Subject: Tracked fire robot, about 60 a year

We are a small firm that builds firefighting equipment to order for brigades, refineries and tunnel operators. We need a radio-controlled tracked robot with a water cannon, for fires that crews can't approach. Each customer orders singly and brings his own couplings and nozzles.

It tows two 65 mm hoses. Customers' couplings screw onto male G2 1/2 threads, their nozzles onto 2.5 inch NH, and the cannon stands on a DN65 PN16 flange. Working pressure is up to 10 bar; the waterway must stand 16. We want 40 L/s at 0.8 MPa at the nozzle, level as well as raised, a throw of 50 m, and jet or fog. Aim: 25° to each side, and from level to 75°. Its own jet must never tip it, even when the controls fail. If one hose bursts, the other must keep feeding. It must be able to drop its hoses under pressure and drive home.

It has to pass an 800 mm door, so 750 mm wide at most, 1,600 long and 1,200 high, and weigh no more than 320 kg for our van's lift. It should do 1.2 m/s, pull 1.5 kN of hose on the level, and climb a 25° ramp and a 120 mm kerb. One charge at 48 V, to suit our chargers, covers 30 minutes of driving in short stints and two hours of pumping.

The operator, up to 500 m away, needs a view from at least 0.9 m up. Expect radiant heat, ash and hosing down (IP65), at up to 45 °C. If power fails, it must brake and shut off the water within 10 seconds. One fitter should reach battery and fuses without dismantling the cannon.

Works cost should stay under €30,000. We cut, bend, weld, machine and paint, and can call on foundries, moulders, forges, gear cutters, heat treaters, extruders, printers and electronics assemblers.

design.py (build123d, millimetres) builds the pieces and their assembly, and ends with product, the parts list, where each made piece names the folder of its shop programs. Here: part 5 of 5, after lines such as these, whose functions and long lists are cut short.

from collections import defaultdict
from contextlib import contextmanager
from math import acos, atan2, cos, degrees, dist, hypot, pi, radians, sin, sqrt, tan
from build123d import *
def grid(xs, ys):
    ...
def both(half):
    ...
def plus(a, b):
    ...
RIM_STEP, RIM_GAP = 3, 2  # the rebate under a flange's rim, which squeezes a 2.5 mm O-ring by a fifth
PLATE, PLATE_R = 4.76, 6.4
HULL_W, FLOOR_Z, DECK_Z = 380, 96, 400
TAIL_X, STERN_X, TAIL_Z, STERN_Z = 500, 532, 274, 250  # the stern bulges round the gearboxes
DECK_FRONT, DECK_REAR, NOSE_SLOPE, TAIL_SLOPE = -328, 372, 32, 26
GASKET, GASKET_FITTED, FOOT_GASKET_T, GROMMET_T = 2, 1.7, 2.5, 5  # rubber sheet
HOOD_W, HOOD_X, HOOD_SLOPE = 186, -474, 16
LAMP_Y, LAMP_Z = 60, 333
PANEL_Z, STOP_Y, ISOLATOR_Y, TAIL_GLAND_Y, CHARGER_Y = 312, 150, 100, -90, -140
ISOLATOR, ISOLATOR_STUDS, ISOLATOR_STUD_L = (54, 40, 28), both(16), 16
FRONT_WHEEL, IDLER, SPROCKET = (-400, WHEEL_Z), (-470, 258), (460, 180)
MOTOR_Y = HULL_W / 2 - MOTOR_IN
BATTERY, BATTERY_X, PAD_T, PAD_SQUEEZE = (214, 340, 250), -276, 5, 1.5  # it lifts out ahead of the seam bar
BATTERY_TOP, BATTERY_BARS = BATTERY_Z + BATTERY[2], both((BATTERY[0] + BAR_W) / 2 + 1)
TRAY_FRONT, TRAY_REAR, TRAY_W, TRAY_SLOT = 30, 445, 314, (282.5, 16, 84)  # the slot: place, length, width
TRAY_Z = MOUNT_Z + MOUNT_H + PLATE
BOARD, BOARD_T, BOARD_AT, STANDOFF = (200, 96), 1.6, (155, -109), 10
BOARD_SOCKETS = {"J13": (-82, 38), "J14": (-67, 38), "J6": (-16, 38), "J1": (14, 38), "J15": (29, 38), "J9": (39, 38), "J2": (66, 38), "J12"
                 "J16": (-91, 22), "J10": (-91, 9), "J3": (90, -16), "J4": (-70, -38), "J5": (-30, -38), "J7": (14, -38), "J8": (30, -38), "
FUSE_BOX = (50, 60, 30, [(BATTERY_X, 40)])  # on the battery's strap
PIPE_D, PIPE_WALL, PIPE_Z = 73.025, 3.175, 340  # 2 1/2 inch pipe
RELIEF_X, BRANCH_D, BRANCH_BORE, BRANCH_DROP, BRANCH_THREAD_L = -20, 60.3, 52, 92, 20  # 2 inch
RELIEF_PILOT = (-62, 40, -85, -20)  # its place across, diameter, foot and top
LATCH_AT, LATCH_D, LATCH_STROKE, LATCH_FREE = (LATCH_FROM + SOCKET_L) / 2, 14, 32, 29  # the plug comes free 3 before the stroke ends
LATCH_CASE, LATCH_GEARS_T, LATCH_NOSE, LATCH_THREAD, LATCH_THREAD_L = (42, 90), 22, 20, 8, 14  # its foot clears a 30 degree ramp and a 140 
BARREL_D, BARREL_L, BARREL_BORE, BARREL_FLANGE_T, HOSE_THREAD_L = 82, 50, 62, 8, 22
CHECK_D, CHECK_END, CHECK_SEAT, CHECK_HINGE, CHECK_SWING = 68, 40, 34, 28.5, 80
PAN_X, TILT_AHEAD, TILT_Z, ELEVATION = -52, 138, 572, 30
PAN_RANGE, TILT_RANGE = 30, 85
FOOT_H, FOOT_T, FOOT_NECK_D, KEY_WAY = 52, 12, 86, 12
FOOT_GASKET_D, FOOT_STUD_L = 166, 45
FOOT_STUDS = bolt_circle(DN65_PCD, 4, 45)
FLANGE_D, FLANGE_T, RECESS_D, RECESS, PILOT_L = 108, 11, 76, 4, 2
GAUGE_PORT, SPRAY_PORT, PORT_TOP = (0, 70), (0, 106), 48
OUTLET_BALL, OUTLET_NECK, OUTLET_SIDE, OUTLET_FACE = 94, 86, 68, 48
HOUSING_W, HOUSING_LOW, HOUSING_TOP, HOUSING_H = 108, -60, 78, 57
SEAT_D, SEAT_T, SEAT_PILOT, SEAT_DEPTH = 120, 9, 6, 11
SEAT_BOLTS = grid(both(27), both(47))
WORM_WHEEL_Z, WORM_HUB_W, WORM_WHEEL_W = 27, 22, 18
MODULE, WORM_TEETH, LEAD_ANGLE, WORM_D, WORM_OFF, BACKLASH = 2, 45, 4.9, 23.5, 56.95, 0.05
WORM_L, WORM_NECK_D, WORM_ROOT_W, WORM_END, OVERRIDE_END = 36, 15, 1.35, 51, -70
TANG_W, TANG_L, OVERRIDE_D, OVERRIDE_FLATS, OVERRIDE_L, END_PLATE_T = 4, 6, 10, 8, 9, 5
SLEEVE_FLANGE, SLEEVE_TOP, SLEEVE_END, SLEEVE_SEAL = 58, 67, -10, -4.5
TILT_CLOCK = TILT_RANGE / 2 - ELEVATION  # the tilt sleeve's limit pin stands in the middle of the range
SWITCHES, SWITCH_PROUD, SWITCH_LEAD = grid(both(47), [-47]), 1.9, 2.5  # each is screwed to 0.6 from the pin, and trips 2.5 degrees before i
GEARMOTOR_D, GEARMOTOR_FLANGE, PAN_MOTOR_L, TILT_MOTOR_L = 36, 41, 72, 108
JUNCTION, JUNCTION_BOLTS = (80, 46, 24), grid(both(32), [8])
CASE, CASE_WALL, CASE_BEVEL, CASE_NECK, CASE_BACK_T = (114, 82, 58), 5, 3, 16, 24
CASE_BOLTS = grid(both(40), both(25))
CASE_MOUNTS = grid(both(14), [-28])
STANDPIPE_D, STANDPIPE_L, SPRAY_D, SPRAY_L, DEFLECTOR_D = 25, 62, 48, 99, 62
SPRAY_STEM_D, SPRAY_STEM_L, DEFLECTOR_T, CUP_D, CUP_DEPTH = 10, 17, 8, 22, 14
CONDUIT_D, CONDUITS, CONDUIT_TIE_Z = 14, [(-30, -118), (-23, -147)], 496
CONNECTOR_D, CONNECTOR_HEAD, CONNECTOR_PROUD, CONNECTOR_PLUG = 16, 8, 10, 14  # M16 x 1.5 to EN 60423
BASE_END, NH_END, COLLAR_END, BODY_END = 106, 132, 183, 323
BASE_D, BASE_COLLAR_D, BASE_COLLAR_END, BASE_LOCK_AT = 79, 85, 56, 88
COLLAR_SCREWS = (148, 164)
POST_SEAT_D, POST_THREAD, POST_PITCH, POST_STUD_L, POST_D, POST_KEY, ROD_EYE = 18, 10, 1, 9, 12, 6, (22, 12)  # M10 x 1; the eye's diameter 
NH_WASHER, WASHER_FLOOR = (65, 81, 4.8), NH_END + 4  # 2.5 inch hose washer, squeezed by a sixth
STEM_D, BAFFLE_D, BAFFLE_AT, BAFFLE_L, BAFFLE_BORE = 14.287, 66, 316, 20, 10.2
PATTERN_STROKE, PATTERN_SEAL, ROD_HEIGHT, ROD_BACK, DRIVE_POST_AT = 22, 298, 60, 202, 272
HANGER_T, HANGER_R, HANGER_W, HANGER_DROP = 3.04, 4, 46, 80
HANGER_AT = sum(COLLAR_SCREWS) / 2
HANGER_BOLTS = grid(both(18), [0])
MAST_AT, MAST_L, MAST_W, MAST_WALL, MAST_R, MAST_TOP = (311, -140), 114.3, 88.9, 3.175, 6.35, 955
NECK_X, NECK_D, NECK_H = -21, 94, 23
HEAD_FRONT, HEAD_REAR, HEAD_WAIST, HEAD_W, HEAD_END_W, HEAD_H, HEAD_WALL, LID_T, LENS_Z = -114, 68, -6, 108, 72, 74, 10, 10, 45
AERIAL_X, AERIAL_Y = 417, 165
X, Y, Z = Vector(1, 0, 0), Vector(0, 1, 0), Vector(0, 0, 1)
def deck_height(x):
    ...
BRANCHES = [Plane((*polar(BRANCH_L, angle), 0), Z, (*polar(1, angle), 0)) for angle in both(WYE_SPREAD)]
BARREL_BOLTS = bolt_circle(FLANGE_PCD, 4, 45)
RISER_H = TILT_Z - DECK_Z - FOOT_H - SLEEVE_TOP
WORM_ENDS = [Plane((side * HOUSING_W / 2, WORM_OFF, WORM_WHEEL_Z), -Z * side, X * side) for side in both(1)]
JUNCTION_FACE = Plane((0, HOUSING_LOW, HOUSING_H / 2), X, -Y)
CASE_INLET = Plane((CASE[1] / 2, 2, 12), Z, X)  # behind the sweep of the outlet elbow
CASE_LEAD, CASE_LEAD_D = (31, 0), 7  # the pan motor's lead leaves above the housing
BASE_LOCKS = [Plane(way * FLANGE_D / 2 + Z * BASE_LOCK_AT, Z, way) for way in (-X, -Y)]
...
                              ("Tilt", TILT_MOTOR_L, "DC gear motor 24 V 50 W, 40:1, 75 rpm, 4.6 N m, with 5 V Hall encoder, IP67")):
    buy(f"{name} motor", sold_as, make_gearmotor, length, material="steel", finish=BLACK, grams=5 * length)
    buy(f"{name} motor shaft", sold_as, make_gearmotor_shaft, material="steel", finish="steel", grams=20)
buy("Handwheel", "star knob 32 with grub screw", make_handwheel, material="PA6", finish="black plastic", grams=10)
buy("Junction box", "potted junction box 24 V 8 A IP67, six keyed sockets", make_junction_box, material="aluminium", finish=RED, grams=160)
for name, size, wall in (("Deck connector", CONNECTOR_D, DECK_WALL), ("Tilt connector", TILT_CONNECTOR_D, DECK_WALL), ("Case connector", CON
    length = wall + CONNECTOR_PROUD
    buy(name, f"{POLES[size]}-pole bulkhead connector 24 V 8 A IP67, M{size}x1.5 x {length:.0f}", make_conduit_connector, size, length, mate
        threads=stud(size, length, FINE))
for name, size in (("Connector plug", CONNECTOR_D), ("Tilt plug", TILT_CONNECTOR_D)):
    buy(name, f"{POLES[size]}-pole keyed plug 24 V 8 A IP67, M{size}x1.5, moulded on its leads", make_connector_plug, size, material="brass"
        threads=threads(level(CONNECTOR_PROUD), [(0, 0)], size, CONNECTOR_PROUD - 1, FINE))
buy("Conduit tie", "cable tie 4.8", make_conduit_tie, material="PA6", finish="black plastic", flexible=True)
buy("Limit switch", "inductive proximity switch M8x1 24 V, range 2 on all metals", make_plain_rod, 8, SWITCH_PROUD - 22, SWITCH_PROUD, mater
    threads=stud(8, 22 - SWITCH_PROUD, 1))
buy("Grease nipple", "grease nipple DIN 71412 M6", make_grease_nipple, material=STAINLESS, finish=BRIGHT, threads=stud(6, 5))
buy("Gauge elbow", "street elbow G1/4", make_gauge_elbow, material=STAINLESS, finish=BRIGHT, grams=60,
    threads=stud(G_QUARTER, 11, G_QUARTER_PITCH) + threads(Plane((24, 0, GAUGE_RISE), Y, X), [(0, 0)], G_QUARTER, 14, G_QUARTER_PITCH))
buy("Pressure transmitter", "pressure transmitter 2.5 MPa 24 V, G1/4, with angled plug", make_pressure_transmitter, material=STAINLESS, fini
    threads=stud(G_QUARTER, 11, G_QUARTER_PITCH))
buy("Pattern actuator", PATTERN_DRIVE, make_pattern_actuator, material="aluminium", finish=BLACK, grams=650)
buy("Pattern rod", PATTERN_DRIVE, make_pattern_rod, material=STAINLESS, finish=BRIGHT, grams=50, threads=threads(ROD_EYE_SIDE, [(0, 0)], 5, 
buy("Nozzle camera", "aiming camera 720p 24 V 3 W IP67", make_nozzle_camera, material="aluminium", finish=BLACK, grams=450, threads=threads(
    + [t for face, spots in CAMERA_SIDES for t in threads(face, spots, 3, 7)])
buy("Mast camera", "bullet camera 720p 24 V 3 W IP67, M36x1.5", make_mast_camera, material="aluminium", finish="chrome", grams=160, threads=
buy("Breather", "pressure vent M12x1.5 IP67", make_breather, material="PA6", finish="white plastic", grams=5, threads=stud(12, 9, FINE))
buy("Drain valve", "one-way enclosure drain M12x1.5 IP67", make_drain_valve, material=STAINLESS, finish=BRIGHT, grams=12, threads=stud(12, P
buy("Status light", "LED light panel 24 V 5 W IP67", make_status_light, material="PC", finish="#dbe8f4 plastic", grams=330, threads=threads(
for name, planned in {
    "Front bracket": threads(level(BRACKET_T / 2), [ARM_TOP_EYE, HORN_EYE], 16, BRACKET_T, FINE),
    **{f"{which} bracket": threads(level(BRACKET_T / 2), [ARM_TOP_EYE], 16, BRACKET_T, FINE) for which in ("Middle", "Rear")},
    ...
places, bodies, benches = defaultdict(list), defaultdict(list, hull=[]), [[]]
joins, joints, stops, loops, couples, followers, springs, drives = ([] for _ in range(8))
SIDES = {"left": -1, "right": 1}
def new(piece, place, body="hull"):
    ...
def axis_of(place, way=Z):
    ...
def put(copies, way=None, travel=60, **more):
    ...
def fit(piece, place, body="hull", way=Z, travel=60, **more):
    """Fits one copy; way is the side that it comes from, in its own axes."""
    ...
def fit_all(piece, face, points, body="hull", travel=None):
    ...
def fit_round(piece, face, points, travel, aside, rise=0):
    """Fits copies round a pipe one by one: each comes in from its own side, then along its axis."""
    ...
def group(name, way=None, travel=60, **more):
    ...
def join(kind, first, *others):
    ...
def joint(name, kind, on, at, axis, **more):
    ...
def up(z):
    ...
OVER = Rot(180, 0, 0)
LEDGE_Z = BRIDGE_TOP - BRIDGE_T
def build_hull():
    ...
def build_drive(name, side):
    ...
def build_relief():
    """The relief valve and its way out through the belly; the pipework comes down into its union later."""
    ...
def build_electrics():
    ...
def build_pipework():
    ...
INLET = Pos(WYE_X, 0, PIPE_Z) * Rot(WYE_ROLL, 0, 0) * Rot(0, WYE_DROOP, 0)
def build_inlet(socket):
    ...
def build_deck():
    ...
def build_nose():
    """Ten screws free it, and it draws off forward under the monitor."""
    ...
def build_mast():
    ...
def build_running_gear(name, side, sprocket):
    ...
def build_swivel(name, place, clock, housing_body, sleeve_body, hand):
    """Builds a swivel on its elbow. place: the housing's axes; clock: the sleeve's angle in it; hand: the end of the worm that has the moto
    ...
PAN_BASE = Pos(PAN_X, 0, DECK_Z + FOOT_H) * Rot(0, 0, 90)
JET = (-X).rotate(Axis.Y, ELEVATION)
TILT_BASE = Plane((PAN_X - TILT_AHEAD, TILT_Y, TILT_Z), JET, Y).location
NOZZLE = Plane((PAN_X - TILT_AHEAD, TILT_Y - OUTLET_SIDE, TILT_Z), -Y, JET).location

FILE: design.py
def build_nozzle():
    pattern = joint("pattern", "slide", "tilt", (NOZZLE * up(PATTERN_SEAL)).position, -JET, range=[0, PATTERN_STROKE])
    fit("Waterway seal", NOZZLE * up(OUTLET_FACE - (RECESS + PILOT_L) / 2), "tilt")
    fit("Nozzle base", NOZZLE, "tilt")
    fit("Base ring", NOZZLE, "tilt", travel=100)
    fit_all(screw(5, 40), NOZZLE * up(OUTLET_FACE + 30), BARREL_BOLTS, "tilt", 85)
    with group("nozzle", JET):
        barrel = fit("Nozzle body", NOZZLE, "tilt")
        fit("Stream straightener", NOZZLE * up(NH_END), "tilt", -Z)
        fit("Hose washer", NOZZLE * up(WASHER_FLOOR) * OVER, "tilt")
        fit("Baffle stem", NOZZLE, "tilt", travel=200)
        fit("Pattern seal", NOZZLE * up(PATTERN_SEAL), "tilt")
        fit("Baffle", NOZZLE * up(BAFFLE_AT), "tilt")
        fit(nut(10, locking=True), NOZZLE * up(BAFFLE_AT + BAFFLE_L), "tilt")
        fit("Pattern sleeve", NOZZLE, pattern, travel=110)
        fit("Drive post", NOZZLE * POST_SEAT.location, pattern)
        put(actuator := [new("Pattern actuator", NOZZLE, "tilt"), new("Pattern rod", NOZZLE, pattern)], axis_of(NOZZLE, Y))
        fit_all(screw(5, 12), NOZZLE * COLLAR_FLATS[1].location * up(5), grid(COLLAR_SCREWS, [0]), "tilt")
        fit(screw(5, 6, "ISO4026"), NOZZLE * ROD_EYE_SIDE.location * up(6 - (ROD_EYE[0] - POST_D) / 2), pattern, travel=15)
        with group("nozzle camera", axis_of(NOZZLE, -Y), 80):
            fit("Camera hanger", NOZZLE, "tilt")
            fit("Nozzle camera", camera := NOZZLE * Pos(0, -HANGER_DROP, HANGER_AT), "tilt", -Y)
            for face, spots in CAMERA_SIDES:
                fit_all(screw(3, 6), camera * face.location, spots, "tilt")
            fit_all(screw(5, 10, "ISO7380"), NOZZLE * Plane((0, HANGER_T - HANGER_DROP, HANGER_AT), X, Y).location, HANGER_BOLTS, "tilt")
        for flat in COLLAR_FLATS[::2]:
            fit_all(screw(5, 10, "ISO7380"), NOZZLE * flat.location * up(HANGER_T), grid(COLLAR_SCREWS, [0]), "tilt")
    for lock in BASE_LOCKS:
        fit(screw(8, 12, "ISO4026"), NOZZLE * lock.location * up(12 - (FLANGE_D - BASE_D) / 2), "tilt", travel=18)
    stops.extend({"joint": pattern, "at": at, "between": actuator} for at in (0, PATTERN_STROKE))
    drives.append({"joint": pattern, "by": actuator, "rated": 500, "peak": 600, "speed": 5, "brake": True})
    return barrel

def build_monitor():
    joint("pan", "hinge", "hull", PAN_BASE.position, Z, range=both(PAN_RANGE))
    joint("tilt", "hinge", "pan", TILT_BASE.position, Y, range=[-ELEVATION, TILT_RANGE - ELEVATION])
    loop, foot = Pos(PAN_X, 0, TILT_Z), PAN_BASE * up(-FOOT_H)
    fit_all("Foot stud", Pos(PAN_X, 0, LEDGE_Z + FOOT_STUD_L), FOOT_STUDS)
    fit("Foot gasket", foot * up(-GASKET))
    with group("monitor", Z):
        join("weld", fit("Riser elbow", loop * up(-RISER_H), "pan"), fit("Return bend", loop, "pan", Y))  # butt weld, ground flush
        motor, *_ = build_swivel("tilt", TILT_BASE, TILT_CLOCK, "tilt", "pan", 1)
        drives.append({"joint": "tilt", "by": motor, "rated": 80, "peak": 110, "speed": 10, "brake": True})  # 4.6 N m x 45 x 0.4; the worm locks itself
        fit("Waterway seal", TILT_BASE * up(SLEEVE_SEAL), "pan", -Z)
        fit("Outlet elbow", NOZZLE, "tilt", X)
        fit_all(screw(6, 18), TILT_BASE * OVER * up(SEAT_T), SEAT_BOLTS, "tilt")
        motor, worm, spindle = build_swivel("pan", PAN_BASE, 0, "hull", "pan", -1)
        drives.append({"joint": "pan", "by": motor, "rated": 38, "peak": 60, "speed": 24, "brake": True})  # 2.15 N m x 45 x 0.4
        fit("Waterway seal", PAN_BASE * up(SLEEVE_SEAL), "pan", -Z)
        fit("Monitor foot", foot, way=-Z)
        fit_all(screw(6, 18), PAN_BASE * OVER * up(SEAT_T), SEAT_BOLTS, travel=70)
        fit("Foot seal", foot * up(RIM_GAP / 2), way=-Z)
    fit_round(nut(16), foot * up(FOOT_T), FOOT_STUDS, 15.5, 300)
    join("press", worm, fit("Handwheel", spindle * up(OVERRIDE_END + OVERRIDE_L) * OVER, "pan worm", travel=20))  # its grub screw holds it
    back = PAN_BASE * WORM_ENDS[0].location
    join("glue", fit("Motor case back", back, travel=90), fit("Lead grommet", back * Pos(*CASE_LEAD, CASE_NECK), travel=70))
    fit_all(screw(4, 30), back * up(CASE_BACK_T), CASE_MOUNTS)
    with group("motor case", axis_of(back), 65):
        fit("Motor case", case := back * up(CASE_BACK_T))
        fit("Case connector", case * CASE_INLET.location * up(-CASE_WALL) * OVER, travel=18)
    fit_all(screw(5, 65), back * up(CASE_BACK_T + CASE[2]), [p[::-1] for p in CASE_BOLTS])
    fit("Connector plug", case * CASE_INLET.location, travel=15)
    for piece, spot in zip(("Connector plug", "Tilt plug"), CONDUITS):
        fit(piece, Pos(*spot, DECK_Z + GROMMET_T), travel=28)
    put([new("Conduit tie", up(CONDUIT_TIE_Z))], in_place="tied")
    port = loop * Pos(*GAUGE_PORT, PORT_TOP)
    fit("Gauge elbow", port, "pan")
    fit("Pressure transmitter", port * Plane((24, 0, GAUGE_RISE), Y, X).location, "pan")
    port = loop * Pos(*SPRAY_PORT, PORT_TOP)
    for piece, height in (("Standpipe", 0), ("Spray head", STANDPIPE_L), ("Deflector", STANDPIPE_L + SPRAY_L + SPRAY_STEM_L)):
        fit(piece, port * up(height), "pan")
    return build_nozzle()


def copies(piece):
    maker, *sizes = makers[piece]
    shape = maker(*sizes)
    return [place * shape for place in places[piece]]


# ======== Wiring
# 48 V rail: battery (60 Ah, 150 A peak), 125 A fuse, isolator, 200 A contactor, right driver, left driver; 25 mm2 cores. Charger 58 V 20 A: 25 A fuse, 4 mm2.
# Branch fuses: a 25 mm2 link from each stud of the contactor, so every thin lead is fused where it starts: 25 A for the converter, 5 A on each side of the precharge unit.
# Precharge (Q4, J15): 22 ohms across the contactor pass 2.3 A at most, and fill the drivers' 4,000 uF in 0.4 s. The contactor closes once both report 95% of the battery's volts.
# 24 V rail: converter (limited to 20 A) to the control board's J1; 2 x 2.5 mm2. All loads together take 11.5 A, and 16 A with every bridge at its limit.
# Plug-in blade fuses on the board: F1 2 A processor, radio and inclinometer; F2 2 A video; F3 2 A stop circuit; F4 and F5 5 A pan and tilt; F6 2 A pattern;
# F7 4 A valve and relief pilot; F8 5 A hose release. Each supply to a sensor, encoder or lamp outside the hull has a resettable fuse of its own.
# 5 V rail: regulator U9 (1 A), for the pan and tilt encoders. 3.3 V rail: regulator U1 (1 A), for the processor and its CAN transceiver.
# Track motors (36 A, 67 A peak): each from its 40 A / 80 A driver by 3 x 6 mm2; Hall sensors, encoder and 24 V brake by a second cable to the same driver.
# Drivers: CAN and enable from J3; they derate on the motors' thermistors. Radio receiver: 24 V and CAN from J2, and on to the inclinometer.
# Video transmitter: 24 V from J12; it feeds the four cameras through their leads, and limits the current of each.
# Pan motor (2.1 A): 3.2 A bridge U3, J4, short conduit. Pan limit switches and pressure transmitter: pan junction box, short conduit, inputs of J4.
# Tilt motor (2.1 A) and pattern actuator (0.9 A): bridges U4 and U5, J5, long conduit, tilt junction box. Tilt limit switches: inputs of J5.
# Pan and tilt encoders: 5 V, ground and two channels by the same conduits, from J13 and J14; each axis is homed on a limit switch before the valve may open.
# Short conduit: J4 (8 cores) and J13 (4) on 12 poles. Long conduit: J5 (8), J14 (4) and the nozzle camera (4) on 19 poles. Mast: two cameras (8) and J11 (2) on 12 poles.
# Valve actuator (0.9 A): 1.5 A bridge U6, 24 V and position signal, J6. Hose release (2.5 A): 3.2 A bridge U7, J7, bulkhead plug.
# Headlamps: Q2, J10. Status light: Q3, J11, the mast's connector. Relief valve's pilot (0.9 A): Q5, J16.
# Stop button (J8, normally closed): carries the drivers' enable and the coils of the contactor (Q1, J9), the precharge unit and relay K1 (16 A), which feeds the five
# bridges and the pilot; the brakes then fall in, and the valve shuts on its capacitor in 6 s.
# Recoil limit: the jet pushes 2,000 N per MPa on a lever of 0.572 cos e - 0.496 sin e m about the last road wheel; the weight holds over 700 N m.
# The relief valve, between butterfly and monitor, opens at 0.5 MPa with no power or firmware and dumps 32 L/s at 0.55: 630 N m at most, with the nozzle level.
# Only as tilt encoder and inclinometer allow does the pilot raise that: to 0.8 MPa at 21 degrees and 1 MPa from 27, less uphill. The butterfly then throttles until the dump stops.
cables = []
PLUS_CORE, PALE = "red rubber", "#d9dcdc plastic"


def cable(d, *way, finish=RUBBER, axes=Location(), bend=3.5):
    """way: the corners, each rounded to bend diameters; a body's name stands before those that it carries."""
    corners, body = [], "hull"
    for item in way:
        if isinstance(item, str):
            body = item
        else:
            corners.append((body, (axes * Pos(item)).position))
    legs = [(b - a).normalized() for (_, a), (_, b) in zip(corners, corners[1:])]
    through = [[*corners[0], legs[0]]]
    for (body, corner), before, after in zip(corners[1:], legs, legs[1:]):
        half, radius = radians(before.get_angle(after)) / 2, bend * d
        through += [[body, corner - before * radius * tan(half), before],
                    [body, corner + (after - before).normalized() * radius * (1 / cos(half) - 1), (before + after).normalized()],
                    [body, corner + after * radius * tan(half), after]]
    through.append([*corners[-1], legs[-1]])
    apart = [point for point, following in zip(through[1:], through[2:]) if (following[1] - point[1]).length > 2 and (point[1] - corners[0][1]).length > 2]
    cables.append({"d": d, "finish": finish, "through": [through[0], *apart, through[-1]]})


def from_board(socket, height):
    x, y = plus(BOARD_AT, BOARD_SOCKETS[socket])
    return (x, y, TRAY_Z + STANDOFF + BOARD_T), (x, y, height)


def wire_power():
    pole_x, pole_z, panel = BATTERY_X + POLE_X, BATTERY_TOP + 17, TAIL_X - 14
    length, width, height, [(fuse_x, fuse_y)] = FUSE_BOX
    fuses, fuse_z, drop_x = fuse_x + length / 2, STRAP_TOP + height / 2, -125  # the leads pass under the seam bar, and drop behind the battery
    studs_x, (switched_y, live_y) = TAIL_X - PLATE - ISOLATOR[2] - ISOLATOR_STUD_L, [ISOLATOR_Y + y for y in ISOLATOR_STUDS]
    cable(9, (pole_x - POLE_D / 2, POLE_Y, pole_z), (fuse_x, POLE_Y, pole_z), (fuse_x, fuse_y + width / 2, pole_z), finish=PLUS_CORE)  # battery to fuse
    cable(9, (fuses, 56, fuse_z), (-150, 56, fuse_z), (-20, 165, 335), (345, 165, 335), (425, live_y, PANEL_Z), (studs_x, live_y, PANEL_Z), finish=PLUS_CORE)  # fuse to isolator
    cable(9, (studs_x, switched_y, PANEL_Z), (425, switched_y, PANEL_Z), (395, switched_y, 326), (320, 116, 326), (280, 116, 314), (245, 116, 314), finish=PLUS_CORE)  # isolator to contactor
    cable(9, (220, 140, TRAY_Z + 56), (220, 140, 362), (300, 142, 362), (300, 142, TRAY_Z + 44), finish=PLUS_CORE)  # contactor to the right driver
    cable(9, (pole_x + POLE_D / 2, -POLE_Y, pole_z), (-140, -POLE_Y, pole_z), (-70, -166, 298), (210, -166, 298), (248, -138, 298), (270, -138, 298))  # battery to the left driver
    for d, x, finish in ((9, 298, PLUS_CORE), (9, 312, RUBBER), (5, 324, RUBBER)):  # plus, minus and CAN from driver to driver
        cable(d, (x, -63, 294), (x, 63, 294), finish=finish)
    for x in (208, 232):  # the contactor's studs to the branch fuses
        cable(9, (x, 104, 284), (x, 92, 284), finish=PLUS_CORE)
    cable(4, (195, 83, 280), (165, 83, 280), finish=PLUS_CORE)  # converter's input
    cable(4, (270, 98, 273), (165, 98, 273))
    cable(5, (195, 63, 280), (155, 63, 280), finish=PLUS_CORE)  # both sides of the precharge unit
    cable(4, (panel, CHARGER_Y, 315), (452, CHARGER_Y, 315), (436, -60, 277), (436, 44, 277), (250, 44, 277), (200, 35, 277), (drop_x, 35, 277), (drop_x, 35, fuse_z), (fuses, 35, fuse_z),
          finish=PLUS_CORE)  # charger to its fuse
    cable(4, (panel, CHARGER_Y, 308), (460, CHARGER_Y, 308), (435, CHARGER_Y, 284), (400, CHARGER_Y, 284))  # charger to minus
    for side in both(1):  # each motor's phases, and its sensors and brake
        slot_x, axis_z = TRAY_SLOT[0], SPROCKET[1]
        cable(10, (slot_x, side * 63, 301), (slot_x, side * 24, 301), (slot_x, side * 24, 245), (slot_x, side * 52, axis_z), (240, side * 52, axis_z), finish="orange rubber")
        cable(6, (340, side * 149, 290), (340, side * 174, 290), (340, side * 174, 236), (85, side * 174, 236), (85, side * MOTOR_Y, axis_z), (115, side * MOTOR_Y, axis_z))


def wire_hull():
    over_pipe, under_pipe, panel, radio_top = 386, 299, TAIL_X - 14, TRAY_Z + 20
    into_video = lambda x, z: [(x, -53, z), (x, -53, 275), (x, -28, 275)]  # down between pipe and driver
    cable(7, *from_board("J1", over_pipe), (190, 135, over_pipe), (190, 135, 282), (165, 135, 282))
    cable(4, *from_board("J6", 345), (160, -50, over_pipe), (176, 88, over_pipe), (176, 88, 345), (159, 88, 345))
    cable(4, *from_board("J9", under_pipe), (181, -30, under_pipe), (178, 112, under_pipe), (195, 112, under_pipe))
    cable(4, *from_board("J15", under_pipe), (172, -25, 296), (172, 47, 283), (155, 47, 283))
    cable(4, *from_board("J16", 300), (RELIEF_X, RELIEF_PILOT[0], 300), (RELIEF_X, RELIEF_PILOT[0], RELIEF_Z + RELIEF_PILOT[3]))
    cable(4, *from_board("J2", under_pipe), (221, -22, under_pipe), (221, -22, radio_top))
    cable(4, (180, 0, 276), (140, 0, 276))  # receiver to inclinometer
    cable(4, *from_board("J12", 316), *into_video(334, 316))
    cable(5, *from_board("J3", 298), (270, -125, 298))
    cable(5, *from_board("J8", 318), (260, -112, 318), (425, -122, 318), (425, -100, 283), (425, 130, 283), (455, STOP_Y, PANEL_Z), (panel, STOP_Y, PANEL_Z))
    cable(5, *from_board("J7", 328), (260, -104, 328), (440, TAIL_GLAND_Y, 328), (465, TAIL_GLAND_Y, PANEL_Z), (panel, TAIL_GLAND_Y, PANEL_Z))
    latch_z = PIPE_Z - LATCH_DROP - 40
    cable(5, (TAIL_X + 22, TAIL_GLAND_Y, PANEL_Z), (544, TAIL_GLAND_Y, PANEL_Z), (544, -70, 240), (544, 0, latch_z), (TAIL_X + LATCH_AT - LATCH_CASE[0] / 2, 0, latch_z))
    lamps, over_battery = HOOD_X + 14, 366
    slack = [(lamps, LAMP_Z), (-440, LAMP_Z), (-462, 190), (-418, 190), (-405, over_battery), (-150, over_battery)]  # lets the nose cover be laid aside
    cable(4, *from_board("J10", 345), (-100, -LAMP_Y, 345), *[(x, -LAMP_Y, z) for x, z in slack[::-1]])
    cable(4, *[(x, y, LAMP_Z + 6) for x, y in ((lamps, -LAMP_Y), (lamps + 18, -LAMP_Y), (lamps + 18, LAMP_Y), (lamps, LAMP_Y))])
    cable(5, *[(x, 0, z) for x, z in slack], (-100, -48, 306), (0, -48, 296), (50, -48, 275), (320, -48, 275), (320, -28, 275))
    root, inward = Vector(AERIAL_X, 0, deck_height(AERIAL_X)), -Z.rotate(Axis.Y, TAIL_SLOPE)
    for side, x in ((-1, 250), (1, 336)):  # aerials to receiver and transmitter
        cable(4, *[root + Y * side * AERIAL_Y + inward * run for run in (10, 32)], (385, side * 90, 354), (x, side * 54, 354), (x, side * 54, under_pipe), (x, side * 22, under_pipe),
              (x, side * 22, radio_top))
    x, y = MAST_AT
    lens_z, neck = HEAD_Z + LENS_Z, x + NECK_X
    under, over = LEDGE_Z - CONNECTOR_HEAD, DECK_Z + GROMMET_T + CONNECTOR_PLUG  # a deck connector's foot, and the top of its plug
    for back, drop, way, end in ((HEAD_FRONT + 48, -9, -3.5, 346), (HEAD_REAR - 48, -1, 3.5, 358)):  # mast cameras; each lead in the mast has a fold of 300 to spare
        fold = [(x + ahead, y + 12 + 3 * way, z) for ahead, z in ((-40, 850), (-40, 560), (0, 560), (0, 700), (40, 700), (40, 540))]
        cable(5, (neck + back, y, lens_z), (neck + drop, y, lens_z), (neck + drop, y, 930), *fold, (x + way, y + 2.5, 450), (x + way, y + 2.5, over))
        cable(5, (x + way, y + 2.5, under), (x + way, y + 2.5, 342), *into_video(end, 340))
    cable(4, *from_board("J11", 350), (x, y - 4, 350), (x, y - 4, under))
    fold = [(x + ahead, y - 20, z) for ahead, z in ((35, 490), (35, 620), (0, 620), (0, 470))]
    cable(4, (x, y - 4, over), (x, y - 4, 440), *fold, (x - 35, y - 35, 470), (x - 35, y - 35, LIGHT_PANEL[1][0]))
    for (x, y), motor, encoder, height in zip(CONDUITS, ("J4", "J5"), ("J13", "J14"), (316, 336)):
        cable(8, *from_board(motor, height), (x, y - 3, height), (x, y - 3, under))
        cable(3, *from_board(encoder, height), (x - 4, y + 5, height + 14), (x - 4, y + 5, under))
    cable(4, (x + 3, y + 5, under), (x + 3, y + 5, 358), (40, -160, 362), (370, -160, 362), *into_video(370, 362))  # the nozzle camera's lead


def wire_monitor():
    short, long = CONDUITS
    case_top, plugs = (PAN_BASE * WORM_ENDS[0].location * up(CASE_BACK_T) * CASE_INLET.location).position, DECK_Z + GROMMET_T + CONNECTOR_PLUG
    cable(CONDUIT_D, (*short, plugs), (*short, 577), (case_top.X, case_top.Y, 577), case_top + Z * CONNECTOR_PLUG, finish=PALE, bend=3.03)
    cable(CONDUIT_D, (*long, plugs), (*long, 612), "pan", (-208, -154, 450), (-236, 85, 434), "tilt", (TILT_BASE * JUNCTION_FACE.location * up(JUNCTION[2])).position,
          finish=PALE)
    for conduit, spot in zip(cables[-2:], CONDUITS):  # both run straight up through their tie
        conduit["through"].insert(1, ["hull", Vector(*spot, CONDUIT_TIE_Z), Z])
    cable(4, case_top - Z * 13, case_top - Z * 24)  # pan motor
    lead_z, box_z = case_top.Z - 10, PAN_BASE.position.Z + HOUSING_H / 2
    cable(4, (PAN_X - WORM_OFF, -81, lead_z), (PAN_X - WORM_OFF, -56, lead_z), (-60, -63, lead_z), (20, -63, lead_z), (20, -63, box_z), (20, -40, box_z))
    cable(6, "pan", (14, 70, 580), (14, 70, 539), "hull", (44, 90, 500), (30, 82, 468), (22, 40, 468))  # pressure transmitter
    box_y, box_end = HOUSING_LOW - JUNCTION[2] / 2, JUNCTION[0] / 2
    for body, housing in (("hull", PAN_BASE), ("tilt", TILT_BASE)):
        for x, y in SWITCHES:
            cable(3, body, (x, y, HOUSING_H + SWITCH_PROUD - 22), (x, y, -14), (0.6 * x, box_y, -14), (0.6 * x, box_y, (HOUSING_H - JUNCTION[1]) / 2), axes=housing)
    cable(5, "tilt", (box_end, box_y, 36), (72, box_y, 36), (72, WORM_OFF - GEARMOTOR_D / 2, WORM_WHEEL_Z), axes=TILT_BASE)  # tilt motor
    cable(5, "tilt", (box_end, box_y, 22), (100, box_y, 22), (130, 74, -6), (140, 74, -OUTLET_SIDE), (172, 74, -OUTLET_SIDE), axes=TILT_BASE)  # pattern actuator
    cable(7, "tilt", (HANGER_AT - 28, -104, -OUTLET_SIDE), (78, -112, -OUTLET_SIDE), (74, box_y, 10), (box_end, box_y, 10), axes=TILT_BASE)  # nozzle camera


if __name__ == "__main__":
    build_hull()
    sprockets = {name: build_drive(name, side) for name, side in SIDES.items()}
    build_relief()
    build_electrics()
    release_socket = build_pipework()
    build_deck()
    build_nose()
    rear_wheels = [build_running_gear(name, side, sprockets[name]) for name, side in SIDES.items()]
    nozzle_body = build_monitor()
    build_mast()
    build_inlet(release_socket)
    wire_power()
    wire_hull()
    wire_monitor()

    assembly = Compound(children=[
        *copies("Belly"),  # Belly
        *copies("Tail plate"),  # Tail plate
        *copies("Hull side"),  # Hull side
        *copies("Cross bar"),  # Cross bar
        *copies("Seam bar"),  # Seam bar
        *copies("Ledge"),  # Ledge
        *copies("Strap lug"),  # Strap lug
        *copies("Tow eye"),  # Tow eye
        *copies("Battery pad"),  # Battery pad
        *copies("Drain valve"),  # Drain valve
        *copies("Nose gasket"),  # Nose gasket
        *copies("Seam gasket"),  # Seam gasket
        *copies("Seam spacer"),  # Seam spacer
        *copies("Tail gasket"),  # Tail gasket
        *copies("Cover gasket"),  # Cover gasket
        *copies("Rivet nut M5"),  # Rivet nut M5
        *copies("Left beam"),  # Left beam
        *copies("Sealing washer M10"),  # Sealing washer M10
        *copies("Cap screw M10x25"),  # Cap screw M10x25
        *copies("Right beam"),  # Right beam
        *copies("Gearbox case"),  # Gearbox case
        *copies("Gearbox output"),  # Gearbox output
        *copies("Gearbox input"),  # Gearbox input
        *copies("Drive motor stator"),  # Drive motor stator
        *copies("Drive motor rotor"),  # Drive motor rotor
        *copies("Cap screw M8x25"),  # Cap screw M8x25
        *copies("Drive housing"),  # Drive housing
        *copies("Shaft seal"),  # Shaft seal
        *copies("Inner ring 6207"),  # Inner ring 6207
        *copies("Outer ring 6207"),  # Outer ring 6207
        *copies("Bearing spacer"),  # Bearing spacer
        *copies("Circlip 72"),  # Circlip 72
        *copies("Housing seal"),  # Housing seal
        *copies("Drive shaft"),  # Drive shaft
        *copies("Snap ring 35"),  # Snap ring 35
        *copies("Gearbox key"),  # Gearbox key
        *copies("Sprocket key"),  # Sprocket key
        *copies("Sealing washer M8"),  # Sealing washer M8
        *copies("Cap screw M8x30"),  # Cap screw M8x30
        *copies("Sprocket"),  # Sprocket
        *copies("End washer"),  # End washer
        *copies("Dump washer"),  # Dump washer

        *copies("Dump elbow"),  # Dump elbow
        *copies("Dump hose"),  # Dump hose
        *copies("Hose clamp"),  # Hose clamp
        *copies("Dump nut"),  # Dump nut
        *copies("Relief body"),  # Relief body
        *copies("Relief piston"),  # Relief piston
        *copies("Battery"),  # Battery
        *copies("Battery strap"),  # Battery strap
        *copies("Cap screw M6x18"),  # Cap screw M6x18
        *copies("Fuse box"),  # Fuse box
        *copies("Cap screw M4x8"),  # Cap screw M4x8
        *copies("Isolator"),  # Isolator
        *copies("Panel nut"),  # Panel nut
        *copies("Isolator key"),  # Isolator key
        *copies("Stop button"),  # Stop button
        *copies("Bulkhead plug"),  # Bulkhead plug
        *copies("Charging socket"),  # Charging socket
        *copies("Breather"),  # Breather
        *copies("Rubber mount"),  # Rubber mount
        *copies("Electronics tray"),  # Electronics tray
        *copies("Motor driver"),  # Motor driver
        *copies("Converter"),  # Converter
        *copies("Contactor"),  # Contactor
        *copies("Branch fuses"),  # Branch fuses
        *copies("Precharge unit"),  # Precharge unit
        *copies("Inclinometer"),  # Inclinometer
        *copies("Radio receiver"),  # Radio receiver
        *copies("Video transmitter"),  # Video transmitter
        *copies("Splash guard"),  # Splash guard
        *copies("Board pillar"),  # Board pillar
        *copies("Control board"),  # Control board
        *copies("Cap screw M3x6"),  # Cap screw M3x6
        *copies("Cap screw M6x12"),  # Cap screw M6x12
        *copies("Monitor bridge"),  # Monitor bridge
        *copies("Riser pipe"),  # Riser pipe
        *copies("Front pipe"),  # Front pipe
        *copies("Deck connector"),  # Deck connector
        *copies("Tilt connector"),  # Tilt connector
        *copies("Pipe flange"),  # Pipe flange
        *copies("Relief nipple"),  # Relief nipple
        *copies("Valve body"),  # Valve body
        *copies("Valve disc"),  # Valve disc
        *copies("Hex bolt M8x25"),  # Hex bolt M8x25
        *copies("Stub pipe"),  # Stub pipe
        *copies("Pipe coupling"),  # Pipe coupling
        *copies("Coupling sleeve"),  # Coupling sleeve
        *copies("Rear pipe"),  # Rear pipe
        *copies("Cap screw M8x20"),  # Cap screw M8x20
        *copies("Inlet seal"),  # Inlet seal
        *copies("Release socket"),  # Release socket
        *copies("Mast bridge"),  # Mast bridge
        *copies("Deck cover"),  # Deck cover
        *copies("Hatch rim"),  # Hatch rim
        *copies("Hatch land"),  # Hatch land
        *copies("Rivet nut M4"),  # Rivet nut M4
        *copies("Hatch gasket"),  # Hatch gasket
        *copies("Tunnel cheek"),  # Tunnel cheek
        *copies("Control aerial"),  # Control aerial
        *copies("Video aerial"),  # Video aerial
        *copies("Conduit grommet"),  # Conduit grommet
        *copies("Button screw M4x12"),  # Button screw M4x12
        *copies("Button screw M5x16"),  # Button screw M5x16
        *copies("Hatch"),  # Hatch
        *copies("Countersunk screw M4x12"),  # Countersunk screw M4x12
        *copies("Nose cover"),  # Nose cover
        *copies("Nose hood"),  # Nose hood
        *copies("Nose cheek"),  # Nose cheek
        *copies("Headlamp"),  # Headlamp
        *copies("Nose camera"),  # Nose camera
        *copies("Front bracket"),  # Front bracket
        *copies("Middle bracket"),  # Middle bracket
        *copies("Rear bracket"),  # Rear bracket
        *copies("Bogie bracket"),  # Bogie bracket
        *copies("Countersunk screw M8x30"),  # Countersunk screw M8x30
        *copies("Strut post"),  # Strut post
        *copies("Jam nut M16"),  # Jam nut M16
        *copies("Bogie"),  # Bogie
        *copies("Pivot bush"),  # Pivot bush
        *copies("Pivot wiper"),  # Pivot wiper
        *copies("Eye bush"),  # Eye bush
        *copies("Grease nipple"),  # Grease nipple
        *copies("Idler carrier"),  # Idler carrier
        *copies("Hex bolt M8x40"),  # Hex bolt M8x40
        *copies("Nut M8"),  # Nut M8
        *copies("Hex bolt M8x65"),  # Hex bolt M8x65
        *copies("Inner ring 6204"),  # Inner ring 6204
        *copies("Outer ring 6204"),  # Outer ring 6204
        *copies("Circlip 47"),  # Circlip 47
        *copies("Road wheel"),  # Road wheel
        *copies("Tyre"),  # Tyre
        *copies("Wheel axle"),  # Wheel axle
        *copies("Locknut M16"),  # Locknut M16
        *copies("Hub cap"),  # Hub cap
        *copies("Button screw M6x20"),  # Button screw M6x20
        *copies("Idler wheel"),  # Idler wheel
        *copies("End damper body"),  # End damper body
        *copies("End damper rod"),  # End damper rod
        *copies("End spring"),  # End spring
        *copies("Preload collar"),  # Preload collar
        *copies("Shoulder screw 25"),  # Shoulder screw 25
        *copies("Pivot pin"),  # Pivot pin
        *copies("Washer M8"),  # Washer M8
        *copies("Locknut M8"),  # Locknut M8
        *copies("Pivot cap"),  # Pivot cap
        *copies("Button screw M6x16"),  # Button screw M6x16
        *copies("Trailing arm"),  # Trailing arm
        *copies("Damper body"),  # Damper body
        *copies("Damper rod"),  # Damper rod
        *copies("Strut spring"),  # Strut spring
        *copies("Roller post"),  # Roller post
        *copies("Inner ring 6001"),  # Inner ring 6001
        *copies("Outer ring 6001"),  # Outer ring 6001
        *copies("Circlip 28"),  # Circlip 28
        *copies("Return roller"),  # Return roller
        *copies("Roller axle"),  # Roller axle
        *copies("Locknut M10"),  # Locknut M10
        *copies("Roller cap"),  # Roller cap
        *copies("Button screw M5x20"),  # Button screw M5x20
        *copies("Hex bolt M8x50"),  # Hex bolt M8x50
        *copies("Track"),  # Track
        *copies("Foot stud"),  # Foot stud
        *copies("Foot gasket"),  # Foot gasket
        *copies("Riser elbow"),  # Riser elbow
        *copies("Return bend"),  # Return bend
        *copies("Waterway seal"),  # Waterway seal
        *copies("Swivel sleeve"),  # Swivel sleeve
        *copies("Cap screw M5x16"),  # Cap screw M5x16
        *copies("Limit pin"),  # Limit pin
        *copies("Swivel housing"),  # Swivel housing
        *copies("Inner ring 3815"),  # Inner ring 3815
        *copies("Outer ring 3815"),  # Outer ring 3815
        *copies("Swivel wiper"),  # Swivel wiper
        *copies("Limit switch"),  # Limit switch
        *copies("Junction box"),  # Junction box
        *copies("Cap screw M4x25"),  # Cap screw M4x25
        *copies("Swivel key"),  # Swivel key
        *copies("Worm wheel"),  # Worm wheel
        *copies("Inner ring 61815"),  # Inner ring 61815
        *copies("Outer ring 61815"),  # Outer ring 61815
        *copies("Snap ring 75"),  # Snap ring 75
        *copies("Worm"),  # Worm
        *copies("Inner ring 7001"),  # Inner ring 7001
        *copies("Outer ring 7001"),  # Outer ring 7001
        *copies("Worm shim"),  # Worm shim
        *copies("Worm cap"),  # Worm cap
        *copies("Worm wiper"),  # Worm wiper
        *copies("Tilt motor"),  # Tilt motor
        *copies("Tilt motor shaft"),  # Tilt motor shaft
        *copies("Cap screw M4x12"),  # Cap screw M4x12
        *copies("Outlet elbow"),  # Outlet elbow
        *copies("Pan motor"),  # Pan motor
        *copies("Pan motor shaft"),  # Pan motor shaft
        *copies("Monitor foot"),  # Monitor foot
        *copies("Foot seal"),  # Foot seal
        *copies("Nut M16"),  # Nut M16
        *copies("Handwheel"),  # Handwheel
        *copies("Motor case back"),  # Motor case back
        *copies("Lead grommet"),  # Lead grommet
        *copies("Cap screw M4x30"),  # Cap screw M4x30
        *copies("Motor case"),  # Motor case
        *copies("Case connector"),  # Case connector
        *copies("Cap screw M5x65"),  # Cap screw M5x65
        *copies("Connector plug"),  # Connector plug
        *copies("Tilt plug"),  # Tilt plug
        *copies("Conduit tie"),  # Conduit tie
        *copies("Gauge elbow"),  # Gauge elbow
        *copies("Pressure transmitter"),  # Pressure transmitter
        *copies("Standpipe"),  # Standpipe
        *copies("Spray head"),  # Spray head
        *copies("Deflector"),  # Deflector
        *copies("Nozzle base"),  # Nozzle base
        *copies("Base ring"),  # Base ring
        *copies("Cap screw M5x40"),  # Cap screw M5x40
        *copies("Nozzle body"),  # Nozzle body
        *copies("Stream straightener"),  # Stream straightener
        *copies("Hose washer"),  # Hose washer
        *copies("Baffle stem"),  # Baffle stem
        *copies("Pattern seal"),  # Pattern seal
        *copies("Baffle"),  # Baffle
        *copies("Pattern sleeve"),  # Pattern sleeve
        *copies("Drive post"),  # Drive post
        *copies("Pattern actuator"),  # Pattern actuator
        *copies("Pattern rod"),  # Pattern rod
        *copies("Cap screw M5x12"),  # Cap screw M5x12
        *copies("Set screw M5x6"),  # Set screw M5x6
        *copies("Camera hanger"),  # Camera hanger
        *copies("Nozzle camera"),  # Nozzle camera
        *copies("Button screw M5x10"),  # Button screw M5x10
        *copies("Set screw M8x12"),  # Set screw M8x12
        *copies("Mast gasket"),  # Mast gasket
        *copies("Mast foot"),  # Mast foot
        *copies("Mast tube"),  # Mast tube
        *copies("Mast gusset"),  # Mast gusset
        *copies("Weld nut M5"),  # Weld nut M5
        *copies("Status light"),  # Status light
        *copies("Window gasket"),  # Window gasket
        *copies("Mast cap"),  # Mast cap
        *copies("Neck gasket"),  # Neck gasket
        *copies("Camera housing"),  # Camera housing
        *copies("Cap screw M6x45"),  # Cap screw M6x45
        *copies("Mast camera"),  # Mast camera
        *copies("Button screw M4x6"),  # Button screw M4x6
        *copies("Lid gasket"),  # Lid gasket
        *copies("Camera lid"),  # Camera lid
        *copies("Button screw M4x14"),  # Button screw M4x14
        *copies("Mouth dowel"),  # Mouth dowel
        *copies("Socket mouth"),  # Socket mouth
        *copies("Cap screw M6x30"),  # Cap screw M6x30
        *copies("Inlet wye"),  # Inlet wye
        *copies("Release plug"),  # Release plug
        *copies("Mouth ring"),  # Mouth ring
        *copies("Plug collar"),  # Plug collar
        *copies("Guide ring"),  # Guide ring
        *copies("Plug seal"),  # Plug seal
        *copies("Bleed screw"),  # Bleed screw
        *copies("Inlet barrel"),  # Inlet barrel
        *copies("Check valve"),  # Check valve
        *copies("Clapper"),  # Clapper
        *copies("Cap screw M5x20"),  # Cap screw M5x20
        *copies("Hose coupling"),  # Hose coupling
        *copies("Latch plate"),  # Latch plate
        *copies("Latch actuator"),  # Latch actuator
        *copies("Latch pin"),  # Latch pin
        *copies("Latch fork"),  # Latch fork
        *copies("Latch pillar"),  # Latch pillar
        *copies("Cap screw M6x65"),  # Cap screw M6x65
    ])

    product = {
        "name": "Tracked firefighting robot with water monitor",
        "yearly": 60,
        "pieces": pieces,
        "bodies": bodies,
        "joins": joins,
        "joints": joints,
        "stops": stops,
        "loops": loops,
        "couples": couples,
        "followers": followers,
        "springs": springs,
        "drives": drives,
        "cables": cables,
        "rolls": {"along": [-1, 0, 0], "wheels": [[wheel, tyres[0]] for wheel, tyres in rear_wheels], "driven_by": rear_wheels[0][0]},
        "tools": [{"on": nozzle_body, "at": (NOZZLE * up(BODY_END)).position, "payload_kg": 1.5}],  # the water in the nozzle
        "carries": [{"on": [nozzle_body], "newtons": 1600, "way": -JET}],  # recoil of 40 L/s at 0.8 MPa; the relief valve holds it down below 21 degrees
        "order": benches[0],  # threads without a locknut get thread locker, pressed pins retaining compound, pipe threads sealant
        "show": [
            {"move": {"left sprocket": 360, "right sprocket": 360, "valve": 90}, "seconds": 1.5},
            {"move": {"pan": PAN_RANGE, "tilt": 45, "valve": 0}, "seconds": 1.5},
            {"move": {"pan": -PAN_RANGE, "tilt": -20, "pattern": PATTERN_STROKE, "valve": 35}, "seconds": 2},
            {"move": {"pan": 0, "tilt": 0, "pattern": 0, "valve": 0}, "seconds": 1.2},
        ],
        "spec": {
            "grams": 280000,
            "volts": 48,
            "watts": 3400,
            "ip": 65,
            # The 65 mm waterway parts into two at each check valve, and into four at the straightener
            "flows": [{"of": "water", "bar": 10, "in": (INLET * branch.location * up(BARREL_L)).position, "out": (NOZZLE * Pos(20, 0, BAFFLE_AT - 10)).position,
                       "open": {"valve": 0, **lifted}, "shut": {"valve": 90, **lifted}, "bore": 15}
                      for branch, lifted in zip(BRANCHES, [{f"{name} clapper {k}": CHECK_SWING for k in (1, 2)} for name in SIDES])],
            "loads": [{"in": "Rear pipe-1", "bar": 16}, *[{"joint": f"{name} sprocket", "newton_metres": 200} for name in SIDES]],
        },
    }
